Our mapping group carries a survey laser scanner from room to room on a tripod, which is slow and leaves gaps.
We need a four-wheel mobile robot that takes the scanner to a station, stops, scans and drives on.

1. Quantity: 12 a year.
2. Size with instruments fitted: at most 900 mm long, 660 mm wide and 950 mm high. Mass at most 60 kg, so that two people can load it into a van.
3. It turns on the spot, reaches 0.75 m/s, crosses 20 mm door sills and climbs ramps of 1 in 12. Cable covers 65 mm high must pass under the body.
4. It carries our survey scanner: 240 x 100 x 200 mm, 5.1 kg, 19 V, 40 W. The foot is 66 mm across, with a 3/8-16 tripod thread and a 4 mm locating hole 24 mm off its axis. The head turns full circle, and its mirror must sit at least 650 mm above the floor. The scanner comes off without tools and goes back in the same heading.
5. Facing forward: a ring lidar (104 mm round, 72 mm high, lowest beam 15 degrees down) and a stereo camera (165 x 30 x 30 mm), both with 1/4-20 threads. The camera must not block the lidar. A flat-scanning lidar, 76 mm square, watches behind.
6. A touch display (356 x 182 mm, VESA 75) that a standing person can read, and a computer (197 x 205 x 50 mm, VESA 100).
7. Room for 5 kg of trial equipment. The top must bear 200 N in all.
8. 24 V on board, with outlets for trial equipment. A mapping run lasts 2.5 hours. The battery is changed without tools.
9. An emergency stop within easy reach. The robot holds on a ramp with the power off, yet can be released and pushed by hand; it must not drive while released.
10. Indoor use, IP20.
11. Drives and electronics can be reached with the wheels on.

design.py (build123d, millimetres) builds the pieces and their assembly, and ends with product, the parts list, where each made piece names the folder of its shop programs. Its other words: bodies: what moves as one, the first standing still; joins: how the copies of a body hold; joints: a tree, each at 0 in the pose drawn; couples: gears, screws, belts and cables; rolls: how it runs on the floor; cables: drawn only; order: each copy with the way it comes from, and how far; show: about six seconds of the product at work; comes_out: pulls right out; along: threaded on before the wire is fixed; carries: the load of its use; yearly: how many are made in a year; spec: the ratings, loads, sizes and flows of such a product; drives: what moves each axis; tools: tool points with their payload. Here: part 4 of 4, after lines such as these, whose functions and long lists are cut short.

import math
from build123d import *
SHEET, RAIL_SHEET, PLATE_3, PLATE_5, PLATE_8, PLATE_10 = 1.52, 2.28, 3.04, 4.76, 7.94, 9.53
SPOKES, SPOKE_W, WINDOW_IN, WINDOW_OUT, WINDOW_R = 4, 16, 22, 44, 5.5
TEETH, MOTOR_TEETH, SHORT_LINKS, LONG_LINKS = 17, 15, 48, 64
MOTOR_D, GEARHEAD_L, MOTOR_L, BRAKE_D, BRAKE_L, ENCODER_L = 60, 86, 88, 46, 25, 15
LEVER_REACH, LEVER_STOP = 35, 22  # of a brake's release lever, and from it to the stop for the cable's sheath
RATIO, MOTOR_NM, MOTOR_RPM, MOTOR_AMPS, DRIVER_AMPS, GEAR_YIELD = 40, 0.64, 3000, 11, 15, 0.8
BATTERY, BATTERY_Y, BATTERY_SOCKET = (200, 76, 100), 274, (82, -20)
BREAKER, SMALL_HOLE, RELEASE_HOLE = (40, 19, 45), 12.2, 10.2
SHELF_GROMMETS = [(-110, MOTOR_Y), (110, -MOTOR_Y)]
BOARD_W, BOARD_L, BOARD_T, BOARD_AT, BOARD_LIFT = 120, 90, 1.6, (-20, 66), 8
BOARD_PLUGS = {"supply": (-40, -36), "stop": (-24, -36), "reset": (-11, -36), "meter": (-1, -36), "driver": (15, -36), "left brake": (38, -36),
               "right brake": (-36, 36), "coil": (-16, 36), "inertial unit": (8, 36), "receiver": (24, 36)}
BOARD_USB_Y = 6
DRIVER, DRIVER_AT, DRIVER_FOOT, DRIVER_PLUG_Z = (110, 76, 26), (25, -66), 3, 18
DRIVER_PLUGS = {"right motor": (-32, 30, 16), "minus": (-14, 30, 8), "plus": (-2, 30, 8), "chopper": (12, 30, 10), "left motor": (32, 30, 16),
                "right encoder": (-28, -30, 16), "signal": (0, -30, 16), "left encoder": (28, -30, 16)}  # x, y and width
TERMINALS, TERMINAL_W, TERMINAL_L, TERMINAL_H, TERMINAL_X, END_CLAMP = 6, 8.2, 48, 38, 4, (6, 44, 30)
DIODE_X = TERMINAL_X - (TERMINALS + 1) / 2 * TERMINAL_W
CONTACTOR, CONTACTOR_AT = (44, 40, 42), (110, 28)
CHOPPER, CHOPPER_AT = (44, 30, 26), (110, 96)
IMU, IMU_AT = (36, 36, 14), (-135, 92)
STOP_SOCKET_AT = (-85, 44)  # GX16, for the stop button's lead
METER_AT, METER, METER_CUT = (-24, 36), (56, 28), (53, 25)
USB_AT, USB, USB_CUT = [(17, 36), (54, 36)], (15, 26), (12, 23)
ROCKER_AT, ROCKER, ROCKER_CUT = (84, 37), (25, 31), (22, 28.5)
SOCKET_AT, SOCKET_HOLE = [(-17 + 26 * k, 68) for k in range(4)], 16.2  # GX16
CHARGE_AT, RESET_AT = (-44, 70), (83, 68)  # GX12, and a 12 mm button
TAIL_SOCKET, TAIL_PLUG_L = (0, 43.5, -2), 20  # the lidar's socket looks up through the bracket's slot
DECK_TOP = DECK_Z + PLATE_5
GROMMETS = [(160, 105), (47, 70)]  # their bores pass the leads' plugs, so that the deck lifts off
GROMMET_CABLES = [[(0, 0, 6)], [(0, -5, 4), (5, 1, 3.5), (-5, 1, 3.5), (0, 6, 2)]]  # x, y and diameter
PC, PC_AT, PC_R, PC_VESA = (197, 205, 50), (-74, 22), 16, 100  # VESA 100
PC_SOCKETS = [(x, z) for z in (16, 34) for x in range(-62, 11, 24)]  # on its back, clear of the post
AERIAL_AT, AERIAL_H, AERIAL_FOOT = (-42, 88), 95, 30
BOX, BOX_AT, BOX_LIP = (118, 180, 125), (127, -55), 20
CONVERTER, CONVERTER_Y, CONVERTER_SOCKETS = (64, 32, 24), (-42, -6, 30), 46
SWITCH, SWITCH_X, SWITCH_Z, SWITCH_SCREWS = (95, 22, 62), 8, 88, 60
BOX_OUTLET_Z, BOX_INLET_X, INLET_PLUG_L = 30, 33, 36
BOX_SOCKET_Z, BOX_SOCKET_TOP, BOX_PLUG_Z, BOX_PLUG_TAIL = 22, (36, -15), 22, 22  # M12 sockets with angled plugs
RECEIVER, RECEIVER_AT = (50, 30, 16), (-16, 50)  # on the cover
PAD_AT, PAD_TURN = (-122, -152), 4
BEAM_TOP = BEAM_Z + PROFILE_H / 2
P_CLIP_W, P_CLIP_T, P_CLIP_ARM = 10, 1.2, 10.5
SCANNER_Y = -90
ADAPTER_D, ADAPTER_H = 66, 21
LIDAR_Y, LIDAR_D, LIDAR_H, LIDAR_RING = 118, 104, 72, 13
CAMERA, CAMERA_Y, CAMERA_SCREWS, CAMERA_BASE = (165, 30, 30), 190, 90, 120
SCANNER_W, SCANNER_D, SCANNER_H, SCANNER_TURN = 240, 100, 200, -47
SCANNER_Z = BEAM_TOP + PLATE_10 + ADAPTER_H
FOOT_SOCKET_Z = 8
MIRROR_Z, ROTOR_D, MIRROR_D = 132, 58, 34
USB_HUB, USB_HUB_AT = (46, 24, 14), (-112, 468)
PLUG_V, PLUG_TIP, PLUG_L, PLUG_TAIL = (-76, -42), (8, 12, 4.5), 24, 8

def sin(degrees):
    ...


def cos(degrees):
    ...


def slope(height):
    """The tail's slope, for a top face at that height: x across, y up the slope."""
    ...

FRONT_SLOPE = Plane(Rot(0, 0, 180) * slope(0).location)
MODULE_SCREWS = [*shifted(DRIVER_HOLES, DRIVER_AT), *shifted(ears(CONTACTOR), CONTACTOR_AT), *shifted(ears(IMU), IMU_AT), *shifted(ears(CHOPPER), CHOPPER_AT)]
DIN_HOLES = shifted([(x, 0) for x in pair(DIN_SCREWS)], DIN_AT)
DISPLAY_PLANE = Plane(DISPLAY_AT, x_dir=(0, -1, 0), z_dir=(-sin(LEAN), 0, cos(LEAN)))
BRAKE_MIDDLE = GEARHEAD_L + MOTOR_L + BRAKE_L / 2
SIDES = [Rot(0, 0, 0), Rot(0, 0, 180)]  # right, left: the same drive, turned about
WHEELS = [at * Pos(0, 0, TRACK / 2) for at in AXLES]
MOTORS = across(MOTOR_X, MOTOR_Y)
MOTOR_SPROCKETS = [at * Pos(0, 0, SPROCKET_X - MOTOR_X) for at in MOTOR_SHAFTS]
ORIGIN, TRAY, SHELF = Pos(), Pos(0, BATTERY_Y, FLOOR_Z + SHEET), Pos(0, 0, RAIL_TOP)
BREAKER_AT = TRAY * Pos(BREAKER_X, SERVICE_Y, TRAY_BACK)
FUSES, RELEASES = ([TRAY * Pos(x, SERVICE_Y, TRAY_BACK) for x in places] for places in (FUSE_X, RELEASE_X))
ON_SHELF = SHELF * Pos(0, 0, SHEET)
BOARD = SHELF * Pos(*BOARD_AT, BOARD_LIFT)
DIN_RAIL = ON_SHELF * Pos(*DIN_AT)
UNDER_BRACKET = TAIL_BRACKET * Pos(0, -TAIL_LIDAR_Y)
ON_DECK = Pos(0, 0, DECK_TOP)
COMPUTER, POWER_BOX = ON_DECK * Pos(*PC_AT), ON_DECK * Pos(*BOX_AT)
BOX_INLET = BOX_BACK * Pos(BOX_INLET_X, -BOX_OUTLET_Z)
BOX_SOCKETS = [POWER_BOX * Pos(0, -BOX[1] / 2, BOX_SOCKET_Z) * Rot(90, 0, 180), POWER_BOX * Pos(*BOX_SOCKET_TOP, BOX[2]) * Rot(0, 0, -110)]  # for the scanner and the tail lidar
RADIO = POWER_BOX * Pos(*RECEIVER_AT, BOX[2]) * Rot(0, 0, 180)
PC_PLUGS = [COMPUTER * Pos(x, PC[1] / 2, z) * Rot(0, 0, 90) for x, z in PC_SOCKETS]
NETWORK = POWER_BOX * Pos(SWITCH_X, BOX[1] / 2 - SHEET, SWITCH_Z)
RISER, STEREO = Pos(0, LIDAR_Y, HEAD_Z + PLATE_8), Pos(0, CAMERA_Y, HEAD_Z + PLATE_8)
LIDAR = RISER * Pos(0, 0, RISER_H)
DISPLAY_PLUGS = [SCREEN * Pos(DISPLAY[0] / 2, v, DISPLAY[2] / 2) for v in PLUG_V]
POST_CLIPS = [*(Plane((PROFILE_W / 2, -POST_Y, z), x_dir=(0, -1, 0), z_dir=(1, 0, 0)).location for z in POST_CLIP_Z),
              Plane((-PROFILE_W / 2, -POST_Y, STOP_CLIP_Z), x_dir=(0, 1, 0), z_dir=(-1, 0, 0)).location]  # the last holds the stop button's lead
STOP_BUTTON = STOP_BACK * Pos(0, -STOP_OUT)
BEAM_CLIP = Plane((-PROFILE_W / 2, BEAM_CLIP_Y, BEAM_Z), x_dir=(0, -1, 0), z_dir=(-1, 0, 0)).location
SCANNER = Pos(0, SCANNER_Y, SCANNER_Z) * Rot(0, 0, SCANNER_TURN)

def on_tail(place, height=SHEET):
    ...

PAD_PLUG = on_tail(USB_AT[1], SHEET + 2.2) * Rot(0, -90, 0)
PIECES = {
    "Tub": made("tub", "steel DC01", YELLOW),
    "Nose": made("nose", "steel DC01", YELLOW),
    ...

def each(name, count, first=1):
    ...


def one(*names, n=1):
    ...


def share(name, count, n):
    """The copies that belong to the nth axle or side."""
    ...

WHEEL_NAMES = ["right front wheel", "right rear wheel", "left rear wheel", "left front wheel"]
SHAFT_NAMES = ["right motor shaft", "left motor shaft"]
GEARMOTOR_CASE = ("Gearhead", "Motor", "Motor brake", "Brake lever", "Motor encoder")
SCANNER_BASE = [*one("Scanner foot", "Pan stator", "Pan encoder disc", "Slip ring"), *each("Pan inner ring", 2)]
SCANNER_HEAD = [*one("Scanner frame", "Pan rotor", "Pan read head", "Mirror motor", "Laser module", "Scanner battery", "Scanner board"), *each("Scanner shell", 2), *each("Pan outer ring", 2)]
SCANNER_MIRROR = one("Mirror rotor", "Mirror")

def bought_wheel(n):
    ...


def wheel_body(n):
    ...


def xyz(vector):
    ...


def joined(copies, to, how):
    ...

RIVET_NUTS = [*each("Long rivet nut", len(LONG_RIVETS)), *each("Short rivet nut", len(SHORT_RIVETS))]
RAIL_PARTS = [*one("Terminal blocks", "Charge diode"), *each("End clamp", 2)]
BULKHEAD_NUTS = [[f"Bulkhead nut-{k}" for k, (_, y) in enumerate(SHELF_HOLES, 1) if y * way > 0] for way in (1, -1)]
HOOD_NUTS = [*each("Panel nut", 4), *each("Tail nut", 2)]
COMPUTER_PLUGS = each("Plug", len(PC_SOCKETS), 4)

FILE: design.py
JOINS = [
    *joined([*each("Nose", 2), *each("Bearing rail", 2), *each("Bulkhead", 2), *each("Cross member", 2), "Hood-1"], "Tub-1", "weld"),
    *joined([*each("Nose", 2), *each("Cross member", 2)], "Hood-1", "weld"),
    *[join for n in (1, 2) for join in joined(each("Bulkhead", 2), f"Bearing rail-{n}", "weld")],
    *[join for n in (1, 2) for join in joined(share("Rail nut", 8, n), f"Bearing rail-{n}", "press")],
    *[join for n in (1, 2) for join in joined(BULKHEAD_NUTS[n - 1], f"Bulkhead-{n}", "press")],
    *joined([*HOOD_NUTS, *each("Lid nut", 2)], "Hood-1", "press"),
    *joined(RIVET_NUTS, "Hood-1", "crimp"),  # pulled up until they fold behind the sheet
    *joined(each("Long rivet nut", 4), "Cross member-2", "crimp"),
    *joined(each("Long rivet nut", 4, 5), "Cross member-1", "crimp"),
    *[join for n in (1, 2) for join in joined(share("Bracket nut", 4, n), f"Motor bracket-{n}", "press")],
    *[join for n in (1, 2, 3, 4) for join in joined(share("Bearing inner ring", 2, n), f"Drive axle-{n}", "press")],
    *[[f"End screw-{n}", f"Drive axle-{n}", "glue"] for n in (1, 2, 3, 4)],  # threadlocker, which every other screw of wheels and drives gets too
    ["Adapter pin-1", "Scanner adapter-1", "press"],
    *joined(each("Tray nut", 4), "Battery tray-1", "press"),
    *joined(each("Battery strap", 2), "Battery tray-1", "tie"),  # pulled tight and closed by hook and loop
    *joined(each("Battery strap", 2), "Battery-1", "tie"),
    *joined([*each("Plate nut", len(MODULE_SCREWS + DIN_HOLES)), *each("Board standoff", 4)], "Electronics plate-1", "press"),
    *joined(RAIL_PARTS, "Top-hat rail-1", "clamp"),
    *joined([*one("Battery meter", "Main switch"), *each("USB socket", 2)], "Switch panel-1", "snap"),
    *joined(each("Lidar dowel", 2), "Head plate-1", "press"),
    *joined(each("Cover nut", 4), "Power box-1", "press"),
    *joined(each("Plug", 2), "Display-1", "press"),  # plugs are held by their sockets' springs, and pull out by hand
    *joined(COMPUTER_PLUGS, "Computer-1", "press"),
    ["Tail lidar plug-1", "Tail lidar-1", "press"],
    *joined(each("Receiver nut", 2), "Box cover-1", "press"),
    *joined(one("Power grommet", "USB grommet"), "Deck-1", "snap"),
    *joined(each("Plate grommet", 2), "Electronics plate-1", "snap"),
    ["Box grommet-1", "Power box-1", "snap"],
    ["Plug-3", "USB socket-2", "press"],
    ["USB hub-1", "Near cheek-1", "glue"],  # double-sided tape
    ["Aerial-1", "Computer-1", "magnet"],
    ["Gamepad-1", "Deck-1", "rests"],
]

# ---------------------------------------------------------------- order of assembly

ABOVE, BELOW, RIGHT, LEFT, AHEAD, ASTERN = (0, 0, 1), (0, 0, -1), (1, 0, 0), (-1, 0, 0), (0, 1, 0), (0, -1, 0)
OFF_TAIL, OFF_FRONT, OFF_SCREEN = slope(0).z_dir, FRONT_SLOPE.z_dir, DISPLAY_PLANE.z_dir
LIFT = 200  # out of the body


def put(copies, way=None, travel=40):
    return {"put": copies, **({"from": xyz(way), "travel": travel} if way is not None else {})}


def group(name, *steps):
    return {"group": name, "steps": list(steps)}


def outward(n):
    return Vector(RIGHT if n < 3 else LEFT)


def keyway_side(n):
    return Vector(AHEAD if n < 3 else ASTERN)


def by_path(copies, *moves):
    return {"put": copies, "path": [xyz(move) for move in moves]}


def bearing(n):
    return one("Bearing outer ring", "Bearing inner ring", n=n)


def axle_steps(n):
    """An axle is built up on the bench and pushed in through the side wall, sprocket and all."""
    out, keyed = outward(n), keyway_side(n)
    return [
        group(f"axle {n}", put(one("Drive axle", n=n)), put(bearing(2 * n), -out, 100), put(one("Axle spacer", n=n), -out, 100), put(bearing(2 * n - 1), -out, 100),
              put(one("Bearing housing", n=n), -out, 110), put(one("Bore clip", n=n), out, 70), put(one("Sprocket spacer", n=n), -out, 60), put(one("Sprocket key", n=n), keyed),
              put(one("Sprocket", n=n), -out), put(one("Circlip", n=n), -out), put(one("Sprocket screw", n=n), keyed)),
        put([f"@axle {n}"], out, 100),
        put(share("Housing washer", 4, n), out),
        put(share("Housing screw", 4, n), out),
    ]


def drive_steps(side):
    """The chains are closed under the hatch; then each housing is slid outward to 1% of sag, and its screws are tightened from outside."""
    out = outward(2 * side)
    return [
        group(f"motor {side}", put(one("Motor bracket", n=side)), put(share("Bracket nut", 4, side), ABOVE, 80), put(one(*GEARMOTOR_CASE, "Gearhead shaft", n=side), -out, 60),
              put(share("Motor screw", 4, side), out), put(one("Motor sprocket", n=side), out), put(one("Motor sprocket screw", n=side), -keyway_side(2 * side))),
        put([f"@motor {side}"], ABOVE, LIFT),
        put(share("Bracket screw", 4, side), BELOW),
        {"put": one("Short chain", "Long chain", n=side), "in_place": "opened"},
    ]


def wheel_steps(n):
    out = outward(n)
    return [
        group(f"wheel {n}", put(bought_wheel(n)), put(one("Wheel hub", n=n), -out, 90), put(share("Wheel screw", SPOKES, n), -out, 80)),
        put(one("Hub key", n=n), keyway_side(n)),
        put([f"@wheel {n}"], out, 100),
        put(one("End washer", n=n), out),
        put(one("End screw", n=n), out),
    ]


ORDER = [
    put(["Tub-1"]),
    *[step for n in (1, 2) for step in (group(f"bulkhead {n}", put([f"Bulkhead-{n}"]), put(BULKHEAD_NUTS[n - 1], BELOW, 100)), put([f"@bulkhead {n}"], ABOVE, LIFT))],
    # for welding, the bulkheads stand in the floor's slots, and the rails are screwed to the walls through their nuts
    *[step for n in (1, 2) for step in (group(f"rail {n}", put([f"Bearing rail-{n}"]), put(share("Rail nut", 8, n), -outward(2 * n))), put([f"@rail {n}"], ABOVE, LIFT))],
    put(["Nose-1"], AHEAD, 120),
    put(["Nose-2"], ASTERN, 120),
    # the cross members are pinned to the hood through their rivet holes for welding; the body is coated before the rivet nuts are set
    group("hood", put(["Hood-1"]), put(HOOD_NUTS, -OFF_TAIL, 150), put(each("Lid nut", 2), -OFF_FRONT, 150), put(each("Cross member", 2), BELOW, 120)),
    put(["@hood"], ABOVE, 120),
    put(RIVET_NUTS, ABOVE),
    *[step for n in (1, 2, 3, 4) for step in axle_steps(n)],
    *drive_steps(1),
    *drive_steps(2),
    group("tray", put(["Battery tray-1"]), put(each("Tray nut", 4), ABOVE, 150), put(one("Battery breaker", "Breaker lever"), BELOW, 200), put(["Breaker nut-1"], ABOVE),
          put([*one("Charge fuse", "Switch fuse", "Outlet fuse"), *each("Release body", 2), *each("Release knob", 2)], ABOVE), put([*each("Fuse holder nut", 3), *each("Release nut", 2)], BELOW, 150)),
    put(["@tray"], ABOVE, LIFT),
    put(each("Tray screw", 4), BELOW),
    put(["Battery-1"], ABOVE, LIFT),
    {"put": each("Battery strap", 2), "in_place": "threaded"},
    group("electronics", put(["Electronics plate-1"]), put([*each("Plate nut", len(MODULE_SCREWS + DIN_HOLES)), *each("Board standoff", 4)], BELOW),
          put([*one("Control board", "Motor driver", "Contactor", "Inertial unit", "Brake chopper", "Top-hat rail"), *each("Plate grommet", 2)], ABOVE, 60),
          put([*each("Board screw", 4), *each("Module screw", len(MODULE_SCREWS)), *each("Top-hat screw", 2)], ABOVE, 60),
          *[put([part], LEFT, 140) for part in ("End clamp-2", *one("Terminal blocks", "Charge diode", "End clamp"))]),  # they also clip on from above
    put(["@electronics"], ABOVE, 100),
    put(each("Plate screw", 4), ABOVE, 100),
    group("panel", put(["Switch panel-1"]), put([*one("Battery meter", "Main switch", "Rocker", "Reset button"), *each("USB socket", 2)], OFF_TAIL),
          put([*one("Stop socket", "Charge socket", "Reset button nut"), *each("Round socket", 4)], -OFF_TAIL),
          put([*each("Socket nut", 4), "Socket nut-6", "Charge socket nut-1"], OFF_TAIL), put([*each("Socket cap", 4), "Charge socket cap-1"], OFF_TAIL)),
    put(["@panel"], OFF_TAIL, 80),
    put(each("Panel screw", 4), OFF_TAIL),
    group("tail", put(["Tail bracket-1"]), put(["Tail lidar-1"], BELOW), put(each("Tail lidar screw", 4), ABOVE, 60)),
    put(["@tail"], OFF_TAIL, 80),
    put(each("Tail washer", 2), OFF_TAIL),
    put(each("Tail screw", 2), OFF_TAIL),
    put(["Tail lidar plug-1"], ABOVE),
    *[step for n in (1, 2, 3, 4) for step in wheel_steps(n)],
    group("head", put(["Nose post-1"]), put(each("Post slot nut", 4), ABOVE, 240), put(["Head plate-1"], ABOVE), put([*each("Head screw", 2), *each("Lidar dowel", 2)], ABOVE), put(["Lidar riser-1"], ABOVE, 60),
          put([*one("Lidar base", "Lidar window", "Lidar cap", "Camera case", "Camera core")], ABOVE), put(["Lidar screw-1", *each("Camera screw", 2)], BELOW, 420)),
    group("beam", put(["Beam-1"]), put(each("Beam slot nut", 4), ASTERN, 210), put(["Beam hammer nut-1"], AHEAD, 60)),
    group("post", put(["Tail post-1"]), put([*each("Post hammer nut", 3), *each("Post slot nut", 2, 5)], ABOVE, 220)),
    group("stop", put(["Stop bracket-1"]), put(one("Stop body", "Stop head"), ABOVE), put(["Stop nut-1"], BELOW), put(["Stop contacts-1"], BELOW)),
    group("mount", put(["Scanner adapter-1"]), put(["Adapter pin-1"], ABOVE), put(["Scanner plate-1"], BELOW), put(each("Adapter screw", 4), BELOW)),
    group("box", put(["Power box-1"]), *[by_path(share("Cover nut", 2, n), outward(2 * n) * -10, (0, 0, 130)) for n in (1, 2)], put(["Box grommet-1"], AHEAD), put(["Box socket-1"], ASTERN),
          by_path(["Box socket nut-1"], (0, 15, 0), (0, 0, 130)), by_path(["Inlet socket-1"], (0, -20, 0), (0, 0, 130)), put(["Socket nut-5"], AHEAD),
          put(["Network switch-1"], ABOVE, 90), put(each("Network screw", 2), AHEAD)),
    group("cover", put(["Box cover-1"]), put(each("Receiver nut", 2), BELOW, 140), put(["Network socket-1"], ABOVE), put(["Box socket nut-2"], BELOW, 140),
          put(["Radio receiver-1"], ABOVE), put(each("Receiver screw", 2), ABOVE)),
    group("deck", put(["Deck-1"]), put(one("Power grommet", "USB grommet"), ABOVE), put(["@box"], ABOVE), put(each("Converter", 3), ABOVE, 140), put(each("Converter screw", 6), ABOVE, 140),
          put(["@cover"], ABOVE, 140), put(share("Cover screw", 2, 1), RIGHT), put(share("Cover screw", 2, 2), LEFT, 290),
          put(one("Computer", "Computer lid", "Computer window"), ABOVE, 160), put(each("Computer screw", 4), BELOW),
          put(["@head"], ABOVE, 160), put(["@post"], ABOVE, 500), put(each("Post screw", 4), BELOW),
          put(["@beam"], ASTERN, 330), put(each("Beam end screw", 2), AHEAD, 80), put(each("Beam top screw", 2), ABOVE, 200),
          put(["@mount"], ASTERN, 300), put(each("Scanner plate screw", 4), ABOVE, 160),
          put(["@stop"], ASTERN), put(each("Stop washer", 2), ASTERN), put(each("Stop screw", 2), ASTERN)),
    put(["Deck gasket-1"], ABOVE),
    put(["@deck"], ABOVE),
    by_path(each("Deck screw", 4), (0, 0, 30), (0, -150, 0)),
    by_path(each("Deck screw", 4, 5), (0, 0, 30), (0, 150, 0)),
    put(each("Deck screw", 4, 9), ABOVE, 160),
    put([*COMPUTER_PLUGS, "Inlet plug-1"], AHEAD, 150),
    put(["Box plug-1"], ASTERN, 60),
    put(["Network plug-1"], ABOVE),
    by_path(["Aerial-1"], (0, 0, 10), (-200, 0, 0)),
    group("display", put(["Display cradle-1"]), put(one("Display", "Display glass"), OFF_SCREEN), put(each("Display clip", 4), OFF_SCREEN), put(each("Clip screw", 4), -OFF_SCREEN),
          put(one("Near cheek", "Far cheek"), -OFF_SCREEN), put(each("Display screw", 4), -OFF_SCREEN, 220), put(["USB hub-1"], ASTERN, 200)),
    put(["@display"], LEFT, 320),
    *[step for name in ("Cheek washer", "Cheek screw") for step in (by_path(each(name, 2), (0, -200, 0), (260, 0, 0)), put(each(name, 2, 3), AHEAD, 200))],
    by_path(each("Post cable clip", 2), (10, 0, 0), (0, -60, 0)),
    by_path(each("Cable clip screw", 2), (20, 0, 0), (0, -60, 0)),
    put(["Post cable clip-3"], LEFT),
    put(["Cable clip screw-3"], LEFT),
    put(["Beam cable clip-1"], LEFT, 260),
    put(["Cable clip screw-4"], LEFT, 260),
    put(each("Plug", 2), ASTERN, 400),
    put(["Plug-3", "Stop plug-1"], OFF_TAIL),
    by_path(["Gamepad-1"], (0, 0, 60), (0, -300, 0)),
    put([*SCANNER_BASE, *SCANNER_HEAD, *SCANNER_MIRROR], ABOVE, 120),
    by_path(["Scanner hand screw-1"], (0, 0, -90), (250, 0, 0)),
    put(["Service lid-1"], OFF_FRONT, 60),
    put(each("Lid screw", 2), OFF_FRONT),
]

# ---------------------------------------------------------------- cables


def cable(d, *corners, finish="black rubber"):
    """Runs from corner to corner on the frame, and rounds each corner as widely as its neighbours allow."""
    points = [Vector(c) for c in corners]
    runs = [b - a for a, b in zip(points, points[1:])]
    room = [run.length / (1 if k in (0, len(runs) - 1) else 2) for k, run in enumerate(runs)]
    through = [(points[0], runs[0])]
    for k, corner in enumerate(points[1:-1]):
        reach = min(room[k], room[k + 1], 40)
        through += [(corner - runs[k].normalized() * reach, runs[k]), (corner + runs[k + 1].normalized() * reach, runs[k + 1])]
    through.append((points[-1], runs[-1]))
    kept = [stop for before, stop in zip([None, *through], through) if not before or (stop[0] - before[0]).length > 0.5]
    return {"d": d, "finish": finish, "through": [["frame", xyz(p), xyz(way.normalized())] for p, way in kept]}


def lead(frame, place, way, length=20):
    """The point where a cable leaves a socket, and the corner straight out from it."""
    return [(frame * Pos(Vector(place) + Vector(way) * out)).position for out in (0, length)]


def into(ends):
    return ends[::-1]


def board_plug(name, length=22):
    return lead(BOARD, (*BOARD_PLUGS[name], BOARD_T + 6), ABOVE, length)


def terminal(pole, end, length=24):
    """Pole 0 is the charge diode, 1 to 3 are switched plus and 4 to 6 minus; a two-core lead ends between 3 and 4. end: +1 or -1 along y."""
    return lead(DIN_RAIL, (DIODE_X + pole * TERMINAL_W, end * (TERMINAL_L / 2 - (0 if pole % 1 else 8)), TERMINAL_H / 2), (0, end, 0), length)


def breaker_terminal(end, z=0, length=34):
    """end: +1 for the battery's side, -1 for the robot's."""
    return lead(BREAKER_AT, (end * 10, 6 - BREAKER[1] / 2, z - 30), ASTERN, length)


def fuse_tip(n, x, length=16):
    return lead(FUSES[n], (x, 0, -30), BELOW, length)


def fuse_tab(n, length=30):
    return lead(FUSES[n], (0, -5, -20), ASTERN, length)


def driver_socket(name, length=24):
    return lead(ON_SHELF * Pos(*DRIVER_AT), (*DRIVER_PLUGS[name][:2], DRIVER_PLUG_Z), ABOVE, length)


def module_socket(size, place, x=0, length=16):
    return lead(ON_SHELF * Pos(*place), (x, 4 - size[1] / 2, size[2] / 2), ASTERN, length)


def from_motor(n, what, high):
    """A lead of the nth gear motor, up through its bush in the electronics plate to that height."""
    back, bush = GEARHEAD_L + MOTOR_L, SIDES[n] * Pos(SHELF_GROMMETS[0])
    start, under_bush = {"motor": (lead(MOTORS[n], (MOTOR_D / 2 + 6, 0, 4 - back), BELOW, 55), (2, 5, 135)),
                         "brake": (lead(MOTORS[n], (0, BRAKE_D / 2, -BRAKE_MIDDLE), AHEAD, 13), (-5, -1, 156)),
                         "encoder": (lead(MOTORS[n], (0, 0, 6 - back - BRAKE_L - ENCODER_L), BELOW, 14), (-1, -7, 127))}[what]
    return [*start, (bush * Pos(under_bush)).position, (bush * Pos(*under_bush[:2], high)).position]


def behind_panel(place, depth, x=0, y=0, length=18):
    return lead(on_tail(place), (x, y, -depth), BELOW, length)


def through_deck(n, k, below, above):
    """The kth cable of the nth grommet."""
    x, y, _ = GROMMET_CABLES[n][k]
    return [(GROMMETS[n][0] + x, GROMMETS[n][1] + y, z) for z in (below, above)]


def computer_plug(n, high):
    """From the nth plug up behind the computer, to that height."""
    start, corner = lead(PC_PLUGS[n], (PLUG_L + PLUG_TAIL, 0, 0), RIGHT, 15 if n >= len(PC_SOCKETS) / 2 else 24)
    return [start, corner, (corner.X, corner.Y, high)]


def converter_socket(n, end, y=0, length=22):
    """end: +1 for the 24 V side, -1 for the output."""
    return lead(POWER_BOX, (end * CONVERTER_SOCKETS / 2, CONVERTER_Y[n] + y, SHEET + CONVERTER[2] - 4), ABOVE, length)


def network_port(n, length=40):
    return lead(NETWORK, (16 * (n - 2), -SWITCH[1] / 2, 14 - SWITCH[2] / 2), BELOW, length)


def box_outlet(x, z, inside=-25, outside=30):
    return [(POWER_BOX * Pos(x, BOX[1] / 2 + y, BOX_OUTLET_Z + z)).position for y in (inside, outside)]


def in_clip(clip, d, along):
    return (clip * Pos(-P_CLIP_ARM, 0, P_CLIP_T + d / 2)).position + Vector(0, 0, along)


def over_tail(*places):
    return [on_tail((x, s), h).position for x, s, h in places]


def box_plug_lead(n, length):
    return lead(BOX_SOCKETS[n], (BOX_PLUG_TAIL, 0, BOX_PLUG_Z), RIGHT, length)


RED, GREY = "red rubber", "grey rubber"
BATTERY_LEADS = [lead(TRAY, (BATTERY_SOCKET[0] + 10, BATTERY_SOCKET[1] + y, SHEET + BATTERY[2] + 6), RIGHT, length) for y, length in ((-5, 40), (5, 50))]
RELEASE_STOPS = [lead(at, (way * LEVER_STOP, -LEVER_REACH, -BRAKE_MIDDLE), (way, 0, 0), length) for at, way, length in zip(MOTORS, (1, -1), (20, 96))]
UNDER_HEAD = [(x, y, BEAM_TOP + PLATE_10 + 3) for x, y in ((18, 50), (18, 86), (-86, 86), (-86, 118.5))]  # the ring lidar's lead drops out of the scanner's swing and lies between both plates
HANK = [(-108, 46, 4), (-150, 48, 3), (-186, 62, 3), (-162, 84, 3), (-120, 54, 6), (-128, 40, 8), (-176, 58, 7), (-178, 96, 3), (-146, 92, 3), (-126, 44, 10), (-104, 62, 6)]

# Supply rails
#   24 V, 33 A rated and 41 A peak: battery (its board cuts off at 50 A) and the 35 A breaker, which isolates all that follows (4 mm2).
#   24 V drive, 30 A peak: breaker, contactor, motor driver (4 mm2); each motor takes 11 A rated and 15 A at the driver's limit (three cores of 1.5 mm2, with its Hall leads).
#     The board charges the driver's capacitors through 100 ohm, and closes the contactor once they are full. The chopper holds this rail under 31 V when the contactor is open.
#   24 V charge, 4 A: the pack's own 29.4 V charger with current and voltage control, keyed socket, blocking diode, 5 A fuse, breaker (1.5 mm2).
#   24 V switched, 7 A: breaker, 10 A fuse, first pole of the main switch, terminals 1 to 3 (1.5 mm2); from there the control board (1 A, with a 2 A fuse of its own),
#     and through one plug the converters in the power box (6 A, 1.5 mm2).
#   24 V outlets, 4 A in all: breaker, 4 A fuse, second pole of the main switch, the four round sockets (0.75 mm2).
#   5 V, 0.2 A: regulator on the control board, for its controller, the inertial unit and the radio receiver.
#   19 V, limited to 4.5 A: converter 3, for the computer, whose USB sockets feed camera and hub (0.75 mm2).
#   19 V, limited to 3 A: converter 1, for the scanner, which drives its own two motors, reads its own encoders and is commanded by radio through the aerial (0.5 mm2).
#   12 V, 1.9 A, limited to 3 A: converter 2, for the display and the network switch, which feeds both lidars through their Ethernet cables.
# Red wires and their black returns have one core each; every other cable carries both poles.
# Control
#   Motors and encoders: channels 1 and 2 of the driver, which counts the encoders and holds each side's speed; the board's UART sets the speeds and reads the counts.
#   Brakes (24 V, 0.3 A each) and the contactor's coil (0.13 A): a transistor each on the board.
#   Stop button: one closed contact feeds the coil, and the other the brakes and the driver's enable, so that pressing it cuts the drives and lets the brakes fall in.
#   Brake releases: a knob under the service lid pulls each brake's lever, whose switch breaks the coil's circuit, so that the robot can be pushed but not driven.
#   Reset button, inertial unit, receiver: inputs of the board. Board, both panel USB sockets, display and network switch: sockets of the computer.
# The leads' JST plugs at the board: VH 2 supply; XH 2 coil, XH 3 receiver, XH 4 either brake, XH 5 stop button, XH 6 driver;
#   on cores of 0.14 mm2, PH 2 meter, PH 3 reset button, PH 4 inertial unit
# The M12 sockets of the power box: scanner, 19 V on 1 and ground on 3; tail lidar, Ethernet on 6 and 4, 5 and 8, 12 V on 1 and 7, ground on 2 and 3
# The five leads from the body to the deck end in plugs above it, which pass through its bushes.
# The stop button's lead unplugs at the switch panel, in a socket that no other plug enters; without it the robot cannot drive.
CABLES = [
    # battery, breaker, contactor, driver and chopper
    cable(4, *BATTERY_LEADS[0], (132, 170, 189.5), *into(breaker_terminal(1, 0, 35.5)), finish=RED),
    cable(4, *BATTERY_LEADS[1], (142, 146, 180), (60, 146, 180), (54, 84, 200), (54, 4, 196), (0, -4, 180), *into(terminal(6, 1, 42))),
    cable(4, *breaker_terminal(-1, 2, 70), (62, 100, 204), (64, -14, 200), *into(module_socket(CONTACTOR, CONTACTOR_AT, -9, 34)), finish=RED),
    cable(4, *module_socket(CONTACTOR, CONTACTOR_AT, 9, 30), (116, -20, 226), *into(driver_socket("plus", 34)), finish=RED),
    cable(4, *terminal(5, 1, 30), (-50, -16, 214), *into(driver_socket("minus", 26))),
    cable(4, *driver_socket("chopper", 26), (68, 0, 216), (68, 58, 214), (76, 58, 186), *into(module_socket(CHOPPER, CHOPPER_AT, 0, 26))),
    # motors, encoders and brakes
    cable(7, *from_motor(0, "motor", 232), (-60, 0, 234), *into(driver_socket("right motor", 44))),
    cable(7, *from_motor(1, "motor", 236), *into(driver_socket("left motor", 46))),
    cable(4, *from_motor(0, "encoder", 220), (-60, -60, 222), *into(driver_socket("right encoder", 28)), finish=GREY),
    cable(4, *from_motor(1, "encoder", 222), (134, -76, 220), *into(driver_socket("left encoder", 24)), finish=GREY),
    cable(4, *from_motor(0, "brake", 210), (-122, 66, 210), *into(board_plug("right brake", 26))),
    cable(4, *from_motor(1, "brake", 200), (148, -16, 204), (146, 62, 222), (60, 46, 220), *into(board_plug("left brake", 24))),
    *[cable(5, *RELEASE_STOPS[n], ((-50, 50)[n], 110, 98), *into(lead(RELEASES[n], (0, 0, -24), BELOW, 90))) for n in (0, 1)],
    # signals on the electronics plate
    cable(3, *board_plug("coil", 40), (80, 30, 226), (106, -6, 222), *into(module_socket(CONTACTOR, CONTACTOR_AT, 0, 20))),
    cable(3, *board_plug("inertial unit", 42), (-90, 66, 224), (-135, 54, 206), *into(module_socket(IMU, IMU_AT, 0, 24)), finish=GREY),
    cable(4, *board_plug("driver", 38), (10, -60, 226), *into(driver_socket("signal", 30)), finish=GREY),
    cable(4, *terminal(3.5, 1, 26), (-80, 8, 208), *into(board_plug("supply", 24))),
    # fuses and switch panel
    cable(4, *breaker_terminal(-1, -2, 28), (56, 184, 158), *into(fuse_tip(2, 2, 32)), finish=RED),
    *[cable(3, *fuse_tip(n + 1, -2, 14), *into(fuse_tip(n, 2, 14)), finish=RED) for n in (0, 1)],
    *[cable(3, *fuse_tab(1 + k, 66 - 6 * k), (154 + 5 * k, 134 + 5 * k, 200), (154 + 5 * k, -140, 196), (110 + 5 * k, -190, 180), *into(behind_panel(ROCKER_AT, 26, 11 * k - 5.5, 5, 24)), finish=RED) for k in (0, 1)],
    cable(3, *behind_panel(ROCKER_AT, 26, -5.5, -5, 26), (20, -190, 184), *into(terminal(2, -1, 70)), finish=RED),
    cable(3, *behind_panel(ROCKER_AT, 26, 5.5, -5, 34), *into(behind_panel(SOCKET_AT[3], 9, 3, length=50)), finish=RED),
    *[cable(3, *behind_panel(a, 9, -3, length=16), *into(behind_panel(b, 9, 3, length=16))) for a, b in zip(SOCKET_AT[1:], SOCKET_AT)],
    cable(3, *behind_panel(SOCKET_AT[0], 9, -3, length=30), (-60, -200, 176), *into(terminal(5, -1, 64))),
    cable(4, *behind_panel(STOP_SOCKET_AT, 9, 0, 0, 54), (-85, -185, 180), (-62, -135, 214), (-46, -60, 208), *into(board_plug("stop", 20))),
    cable(4, *lead(STOP_BUTTON, (0, 0, -47), BELOW, 24), (-52, -205, 505), in_clip(POST_CLIPS[2], 4, 45), in_clip(POST_CLIPS[2], 4, -50),
          *into(lead(on_tail(STOP_SOCKET_AT, SHEET + 3), (0, 0, INLET_PLUG_L), ABOVE, 24))),
    cable(3, *behind_panel(RESET_AT, 18), (40, -225, 172), (-40, -160, 204), (-38, -20, 202), *into(board_plug("reset", 18))),
    cable(3, *behind_panel(METER_AT, 18), (-30, -160, 212), (-28, -20, 208), *into(board_plug("meter", 22))),
    cable(3, *behind_panel(CHARGE_AT, 9, -2.5, length=60), (-118, -205, 156), *into(terminal(0, -1, 70)), finish=RED),
    cable(3, *behind_panel(CHARGE_AT, 9, 2.5, length=34), (-56, -205, 166), *into(terminal(6, -1, 64))),
    cable(3, *terminal(0, 1, 30), (-168, 10, 196), (-168, 140, 196), *into(fuse_tab(0, 56)), finish=RED),
    # from the body to the deck
    cable(6, *terminal(3.5, -1, 28), (-60, -122, 204), (20, -124, 186), (166, -122, 186), (170, 40, 212), *through_deck(0, 0, 214, DECK_TOP + BOX_OUTLET_Z), (BOX_INLET * Pos(0, 0, 3 + INLET_PLUG_L)).position),
    cable(4, *lead(BOARD, (BOARD_W / 2 - 2, BOARD_USB_Y, 6), RIGHT, 34), (84, 60, 222), *through_deck(1, 0, 226, 330), (10, 104, 330), (-56, 112, 330), *into(computer_plug(7, 330))),
    *[cable(3.5, *behind_panel(place, 22), (14 + 24 * k, -170, 204), (16 + 22 * k, -118, 214), (16 + 22 * k, -80, 240), (22 + 22 * k, 30, 240), *through_deck(1, 2 - k, 232, 322 - 7 * k), (14, 116 - 5 * k, 322 - 7 * k), (-48, 122 - 5 * k, 322 - 7 * k),
            *into(computer_plug(2 + k, 322 - 7 * k))) for k, place in enumerate(USB_AT)],
    cable(2, *board_plug("receiver", 30), *through_deck(1, 3, 230, 300), (100, 52, 350), *into(lead(RADIO, (0, 4 - RECEIVER[1] / 2, RECEIVER[2] / 2), ASTERN, 40)), finish=GREY),
    # inside the power box, and from it to computer, display, lidars and scanner
    cable(4, *lead(BOX_INLET, (0, 0, -9), BELOW, 19), (160, 7, 317), *into(converter_socket(2, 1, 6, 39))),
    *[cable(4, *converter_socket(k, 1, 6, 18), *into(converter_socket(k + 1, 1, -6, 18))) for k in (0, 1)],
    cable(3, *converter_socket(1, -1, -6, 26), (92, -10, 298), *into(network_port(0, 32))),
    cable(4, *converter_socket(2, -1, -6, 24), (122, -6, 298), *box_outlet(-3, -5, -24, 30), (90, 100, 300), (50, 124, 336), (-48, 126, 338), *into(computer_plug(1, 338))),
    cable(4, *converter_socket(1, -1, 6, 32), (132, -20, 306), *box_outlet(4, -5, -28, 42), (96, 76, 330), (19, 42, 352), (-69, 6, 370), (-129, -24, 380), (-190, -72, 380),
          *into(lead(DISPLAY_PLUGS[0], (PLUG_L + PLUG_TAIL, 0, 0), RIGHT, 26))),
    cable(4.5, *network_port(1, 40), box_outlet(-4, 2, outside=17)[1], (84, 96, 312), (46, 120, 346), (-48, 122, 346), *into(computer_plug(0, 346))),
    cable(5, *lead(LIDAR, (18, 4 - LIDAR_D / 2, LIDAR_RING / 2), ASTERN, 20), *UNDER_HEAD, in_clip(BEAM_CLIP, 5, 32), in_clip(BEAM_CLIP, 5, -40), (-44, 88, 455), (14, 88, 418), (56, 96, 356), (126, 114, 304),
          box_outlet(4, 1, outside=19)[1], *into(network_port(2, 41))),
    cable(3, *converter_socket(0, -1, -6, 32), (127, -119, 309), *into(lead(BOX_SOCKETS[0], (0, 0, -9), BELOW, 17))),
    cable(4, *box_plug_lead(0, 44), in_clip(POST_CLIPS[0], 4, -50), in_clip(POST_CLIPS[1], 4, 40), (78, -100, 596), (76, -40, 626), *into(lead(SCANNER, (0, ADAPTER_D / 2 - 10, FOOT_SOCKET_Z), AHEAD, 44))),
    cable(3, *network_port(4, 28), (170, -14, 299), (168, -50, 304), *into(lead(BOX_SOCKETS[1], (0, 0, -9), BELOW, 44))),
    cable(3, *box_plug_lead(1, 24), (130, -150, 392), (54, -186, 380), (30, -197, 319), (-26, -215, 296), (-72, -232, 263), *over_tail(*HANK, (-92, 92, 5), (-72, 132, 3), (-48, 152, 16)),
          *into(lead(UNDER_BRACKET * Pos(TAIL_SOCKET), (0, 0, TAIL_PLUG_L), ABOVE, 24))),
    # camera, display, aerial and gamepad
    cable(4, *lead(STEREO, (62, -CAMERA[1] / 2, CAMERA[2] / 2), ASTERN, 22), (96, 146, 646), (92, 127, 613), (-54, 127, 613), (-56, 126, 570), (-74, 122, 535), (-103, 125, 515), (USB_HUB_AT[0] + 9, 125, USB_HUB_AT[1] + 4)),
    cable(4, (USB_HUB_AT[0], 125, USB_HUB_AT[1] - USB_HUB[1] / 2), (-112, 122, 400), (-120, 126, 330), *into(computer_plug(4, 326))),
    cable(4, *lead(DISPLAY_PLUGS[1], (PLUG_L + PLUG_TAIL, 0, 0), RIGHT, 22), (-180, -60, 386), (-112, -6, 356), (-66, 26, 336), (-84, 62, 338), (-116, 40, 342), (-100, 6, 330), (-56, 10, 312), (-70, 66, 312),
          (-106, 104, 326), *into(computer_plug(5, 328))),
    cable(2.5, (AERIAL_AT[0] - AERIAL_FOOT / 2, AERIAL_AT[1], DECK_TOP + PC[2] + 3), (-84, 92, 309), (-86, 130, 310), *into(computer_plug(6, 312))),
    cable(3, *lead(ON_DECK * Pos(*PAD_AT) * Rot(0, 0, PAD_TURN), (0, 28, 18), AHEAD, 28), (-62, -98, 298), (-54, -170, 304), (-30, -208, 278), (24, -250, 272), *into(lead(PAD_PLUG, (PLUG_L + PLUG_TAIL, 0, 0), RIGHT, 16))),
]

WHEEL_RATIO = RATIO * TEETH / MOTOR_TEETH
WHEEL_NM = MOTOR_NM * WHEEL_RATIO * GEAR_YIELD
WHEEL_PEAK_NM = WHEEL_NM * DRIVER_AMPS / MOTOR_AMPS

product = {
    "name": "Four-wheel laser-scanning research robot",
    "yearly": 12,
    "pieces": PIECES,
    "bodies": {"frame": ["Tub-1"], **{name: wheel_body(n) for n, name in enumerate(WHEEL_NAMES, 1)},
               **{name: one("Gearhead shaft", "Motor sprocket", "Motor sprocket screw", n=n) for n, name in enumerate(SHAFT_NAMES, 1)}, "scanner head": SCANNER_HEAD, "scanner mirror": SCANNER_MIRROR,
               "charge cap": ["Charge socket cap-1"]},
    "joins": JOINS,
    "joints": [
        *[{"name": name, "type": "hinge", "on": "frame", "moves": name, "at": xyz(at.position), "axis": list(LEFT)} for name, at in zip(WHEEL_NAMES + SHAFT_NAMES, WHEELS + MOTOR_SPROCKETS)],
        {"name": "pan", "type": "hinge", "on": "frame", "moves": "scanner head", "at": xyz(SCANNER.position), "axis": list(ABOVE)},
        {"name": "mirror", "type": "hinge", "on": "scanner head", "moves": "scanner mirror", "at": [0, SCANNER_Y, SCANNER_Z + MIRROR_Z], "axis": [cos(SCANNER_TURN), sin(SCANNER_TURN), 0]},
        {"name": "charge cap", "type": "screw", "on": "frame", "moves": "charge cap", "at": xyz(on_tail(CHARGE_AT).position), "axis": xyz(OFF_TAIL), "pitch": 1, "range": [0, 8 * 360], "comes_out": True},
    ],
    "couples": [
        *[{"follows": SHAFT_NAMES[n - 1], "drive": WHEEL_NAMES[2 * n - 2], "between": [f"Motor sprocket-{n}", f"Sprocket-{2 * n - 1}"], "belt": f"Short chain-{n}"} for n in (1, 2)],
        *[{"follows": WHEEL_NAMES[2 * n - 1], "drive": SHAFT_NAMES[n - 1], "between": [f"Sprocket-{2 * n}", f"Motor sprocket-{n}"], "belt": f"Long chain-{n}"} for n in (1, 2)],
    ],
    "drives": [
        *[{"joint": WHEEL_NAMES[2 * n - 2], "by": one("Gearhead", "Gearhead shaft", n=n), "rated": int(WHEEL_NM), "peak": int(WHEEL_PEAK_NM), "speed": int(MOTOR_RPM * 6 / WHEEL_RATIO), "brake": True} for n in (1, 2)],
        {"joint": "pan", "by": one("Pan stator", "Pan rotor"), "rated": 0.3, "peak": 0.6, "speed": 60},
        {"joint": "mirror", "by": one("Mirror motor", "Mirror rotor"), "rated": 0.03, "peak": 0.08, "speed": 5800 * 6},
    ],
    "rolls": {"along": list(AHEAD), "wheels": [[name, f"Tyre-{n}"] for n, name in enumerate(WHEEL_NAMES, 1)]},
    "tools": [{"on": "Deck-1", "at": [0, 0, DECK_TOP], "payload_kg": 5}],  # over the 15 kg of portal, sensors and computer that are drawn
    "carries": [{"on": ["Deck-1"], "newtons": 200}],
    "cables": CABLES,
    "order": ORDER,
    "show": [
        {"move": {"roll": 600}, "seconds": 2},
        {"move": {"pan": 180, "mirror": 2160}, "seconds": 3, "steady": True},
        {"move": {"roll": 1000}, "seconds": 1.5},
    ],
    "spec": {
        "grams": 45000,
        "volts": 24,
        "watts": 690,  # with both drives at their rated torque; a survey run takes 160 on average
        "ip": 20,
        "run_hours": 2.5,
        "mates": [["Scanner hand screw-1", "3/8-16"], ["Display cradle-1", "VESA 75"], ["Deck-1", "VESA 100"]],
        "loads": [{"joint": WHEEL_NAMES[n], "newton_metres": int(WHEEL_PEAK_NM)} for n in (0, 2)],
    },
}
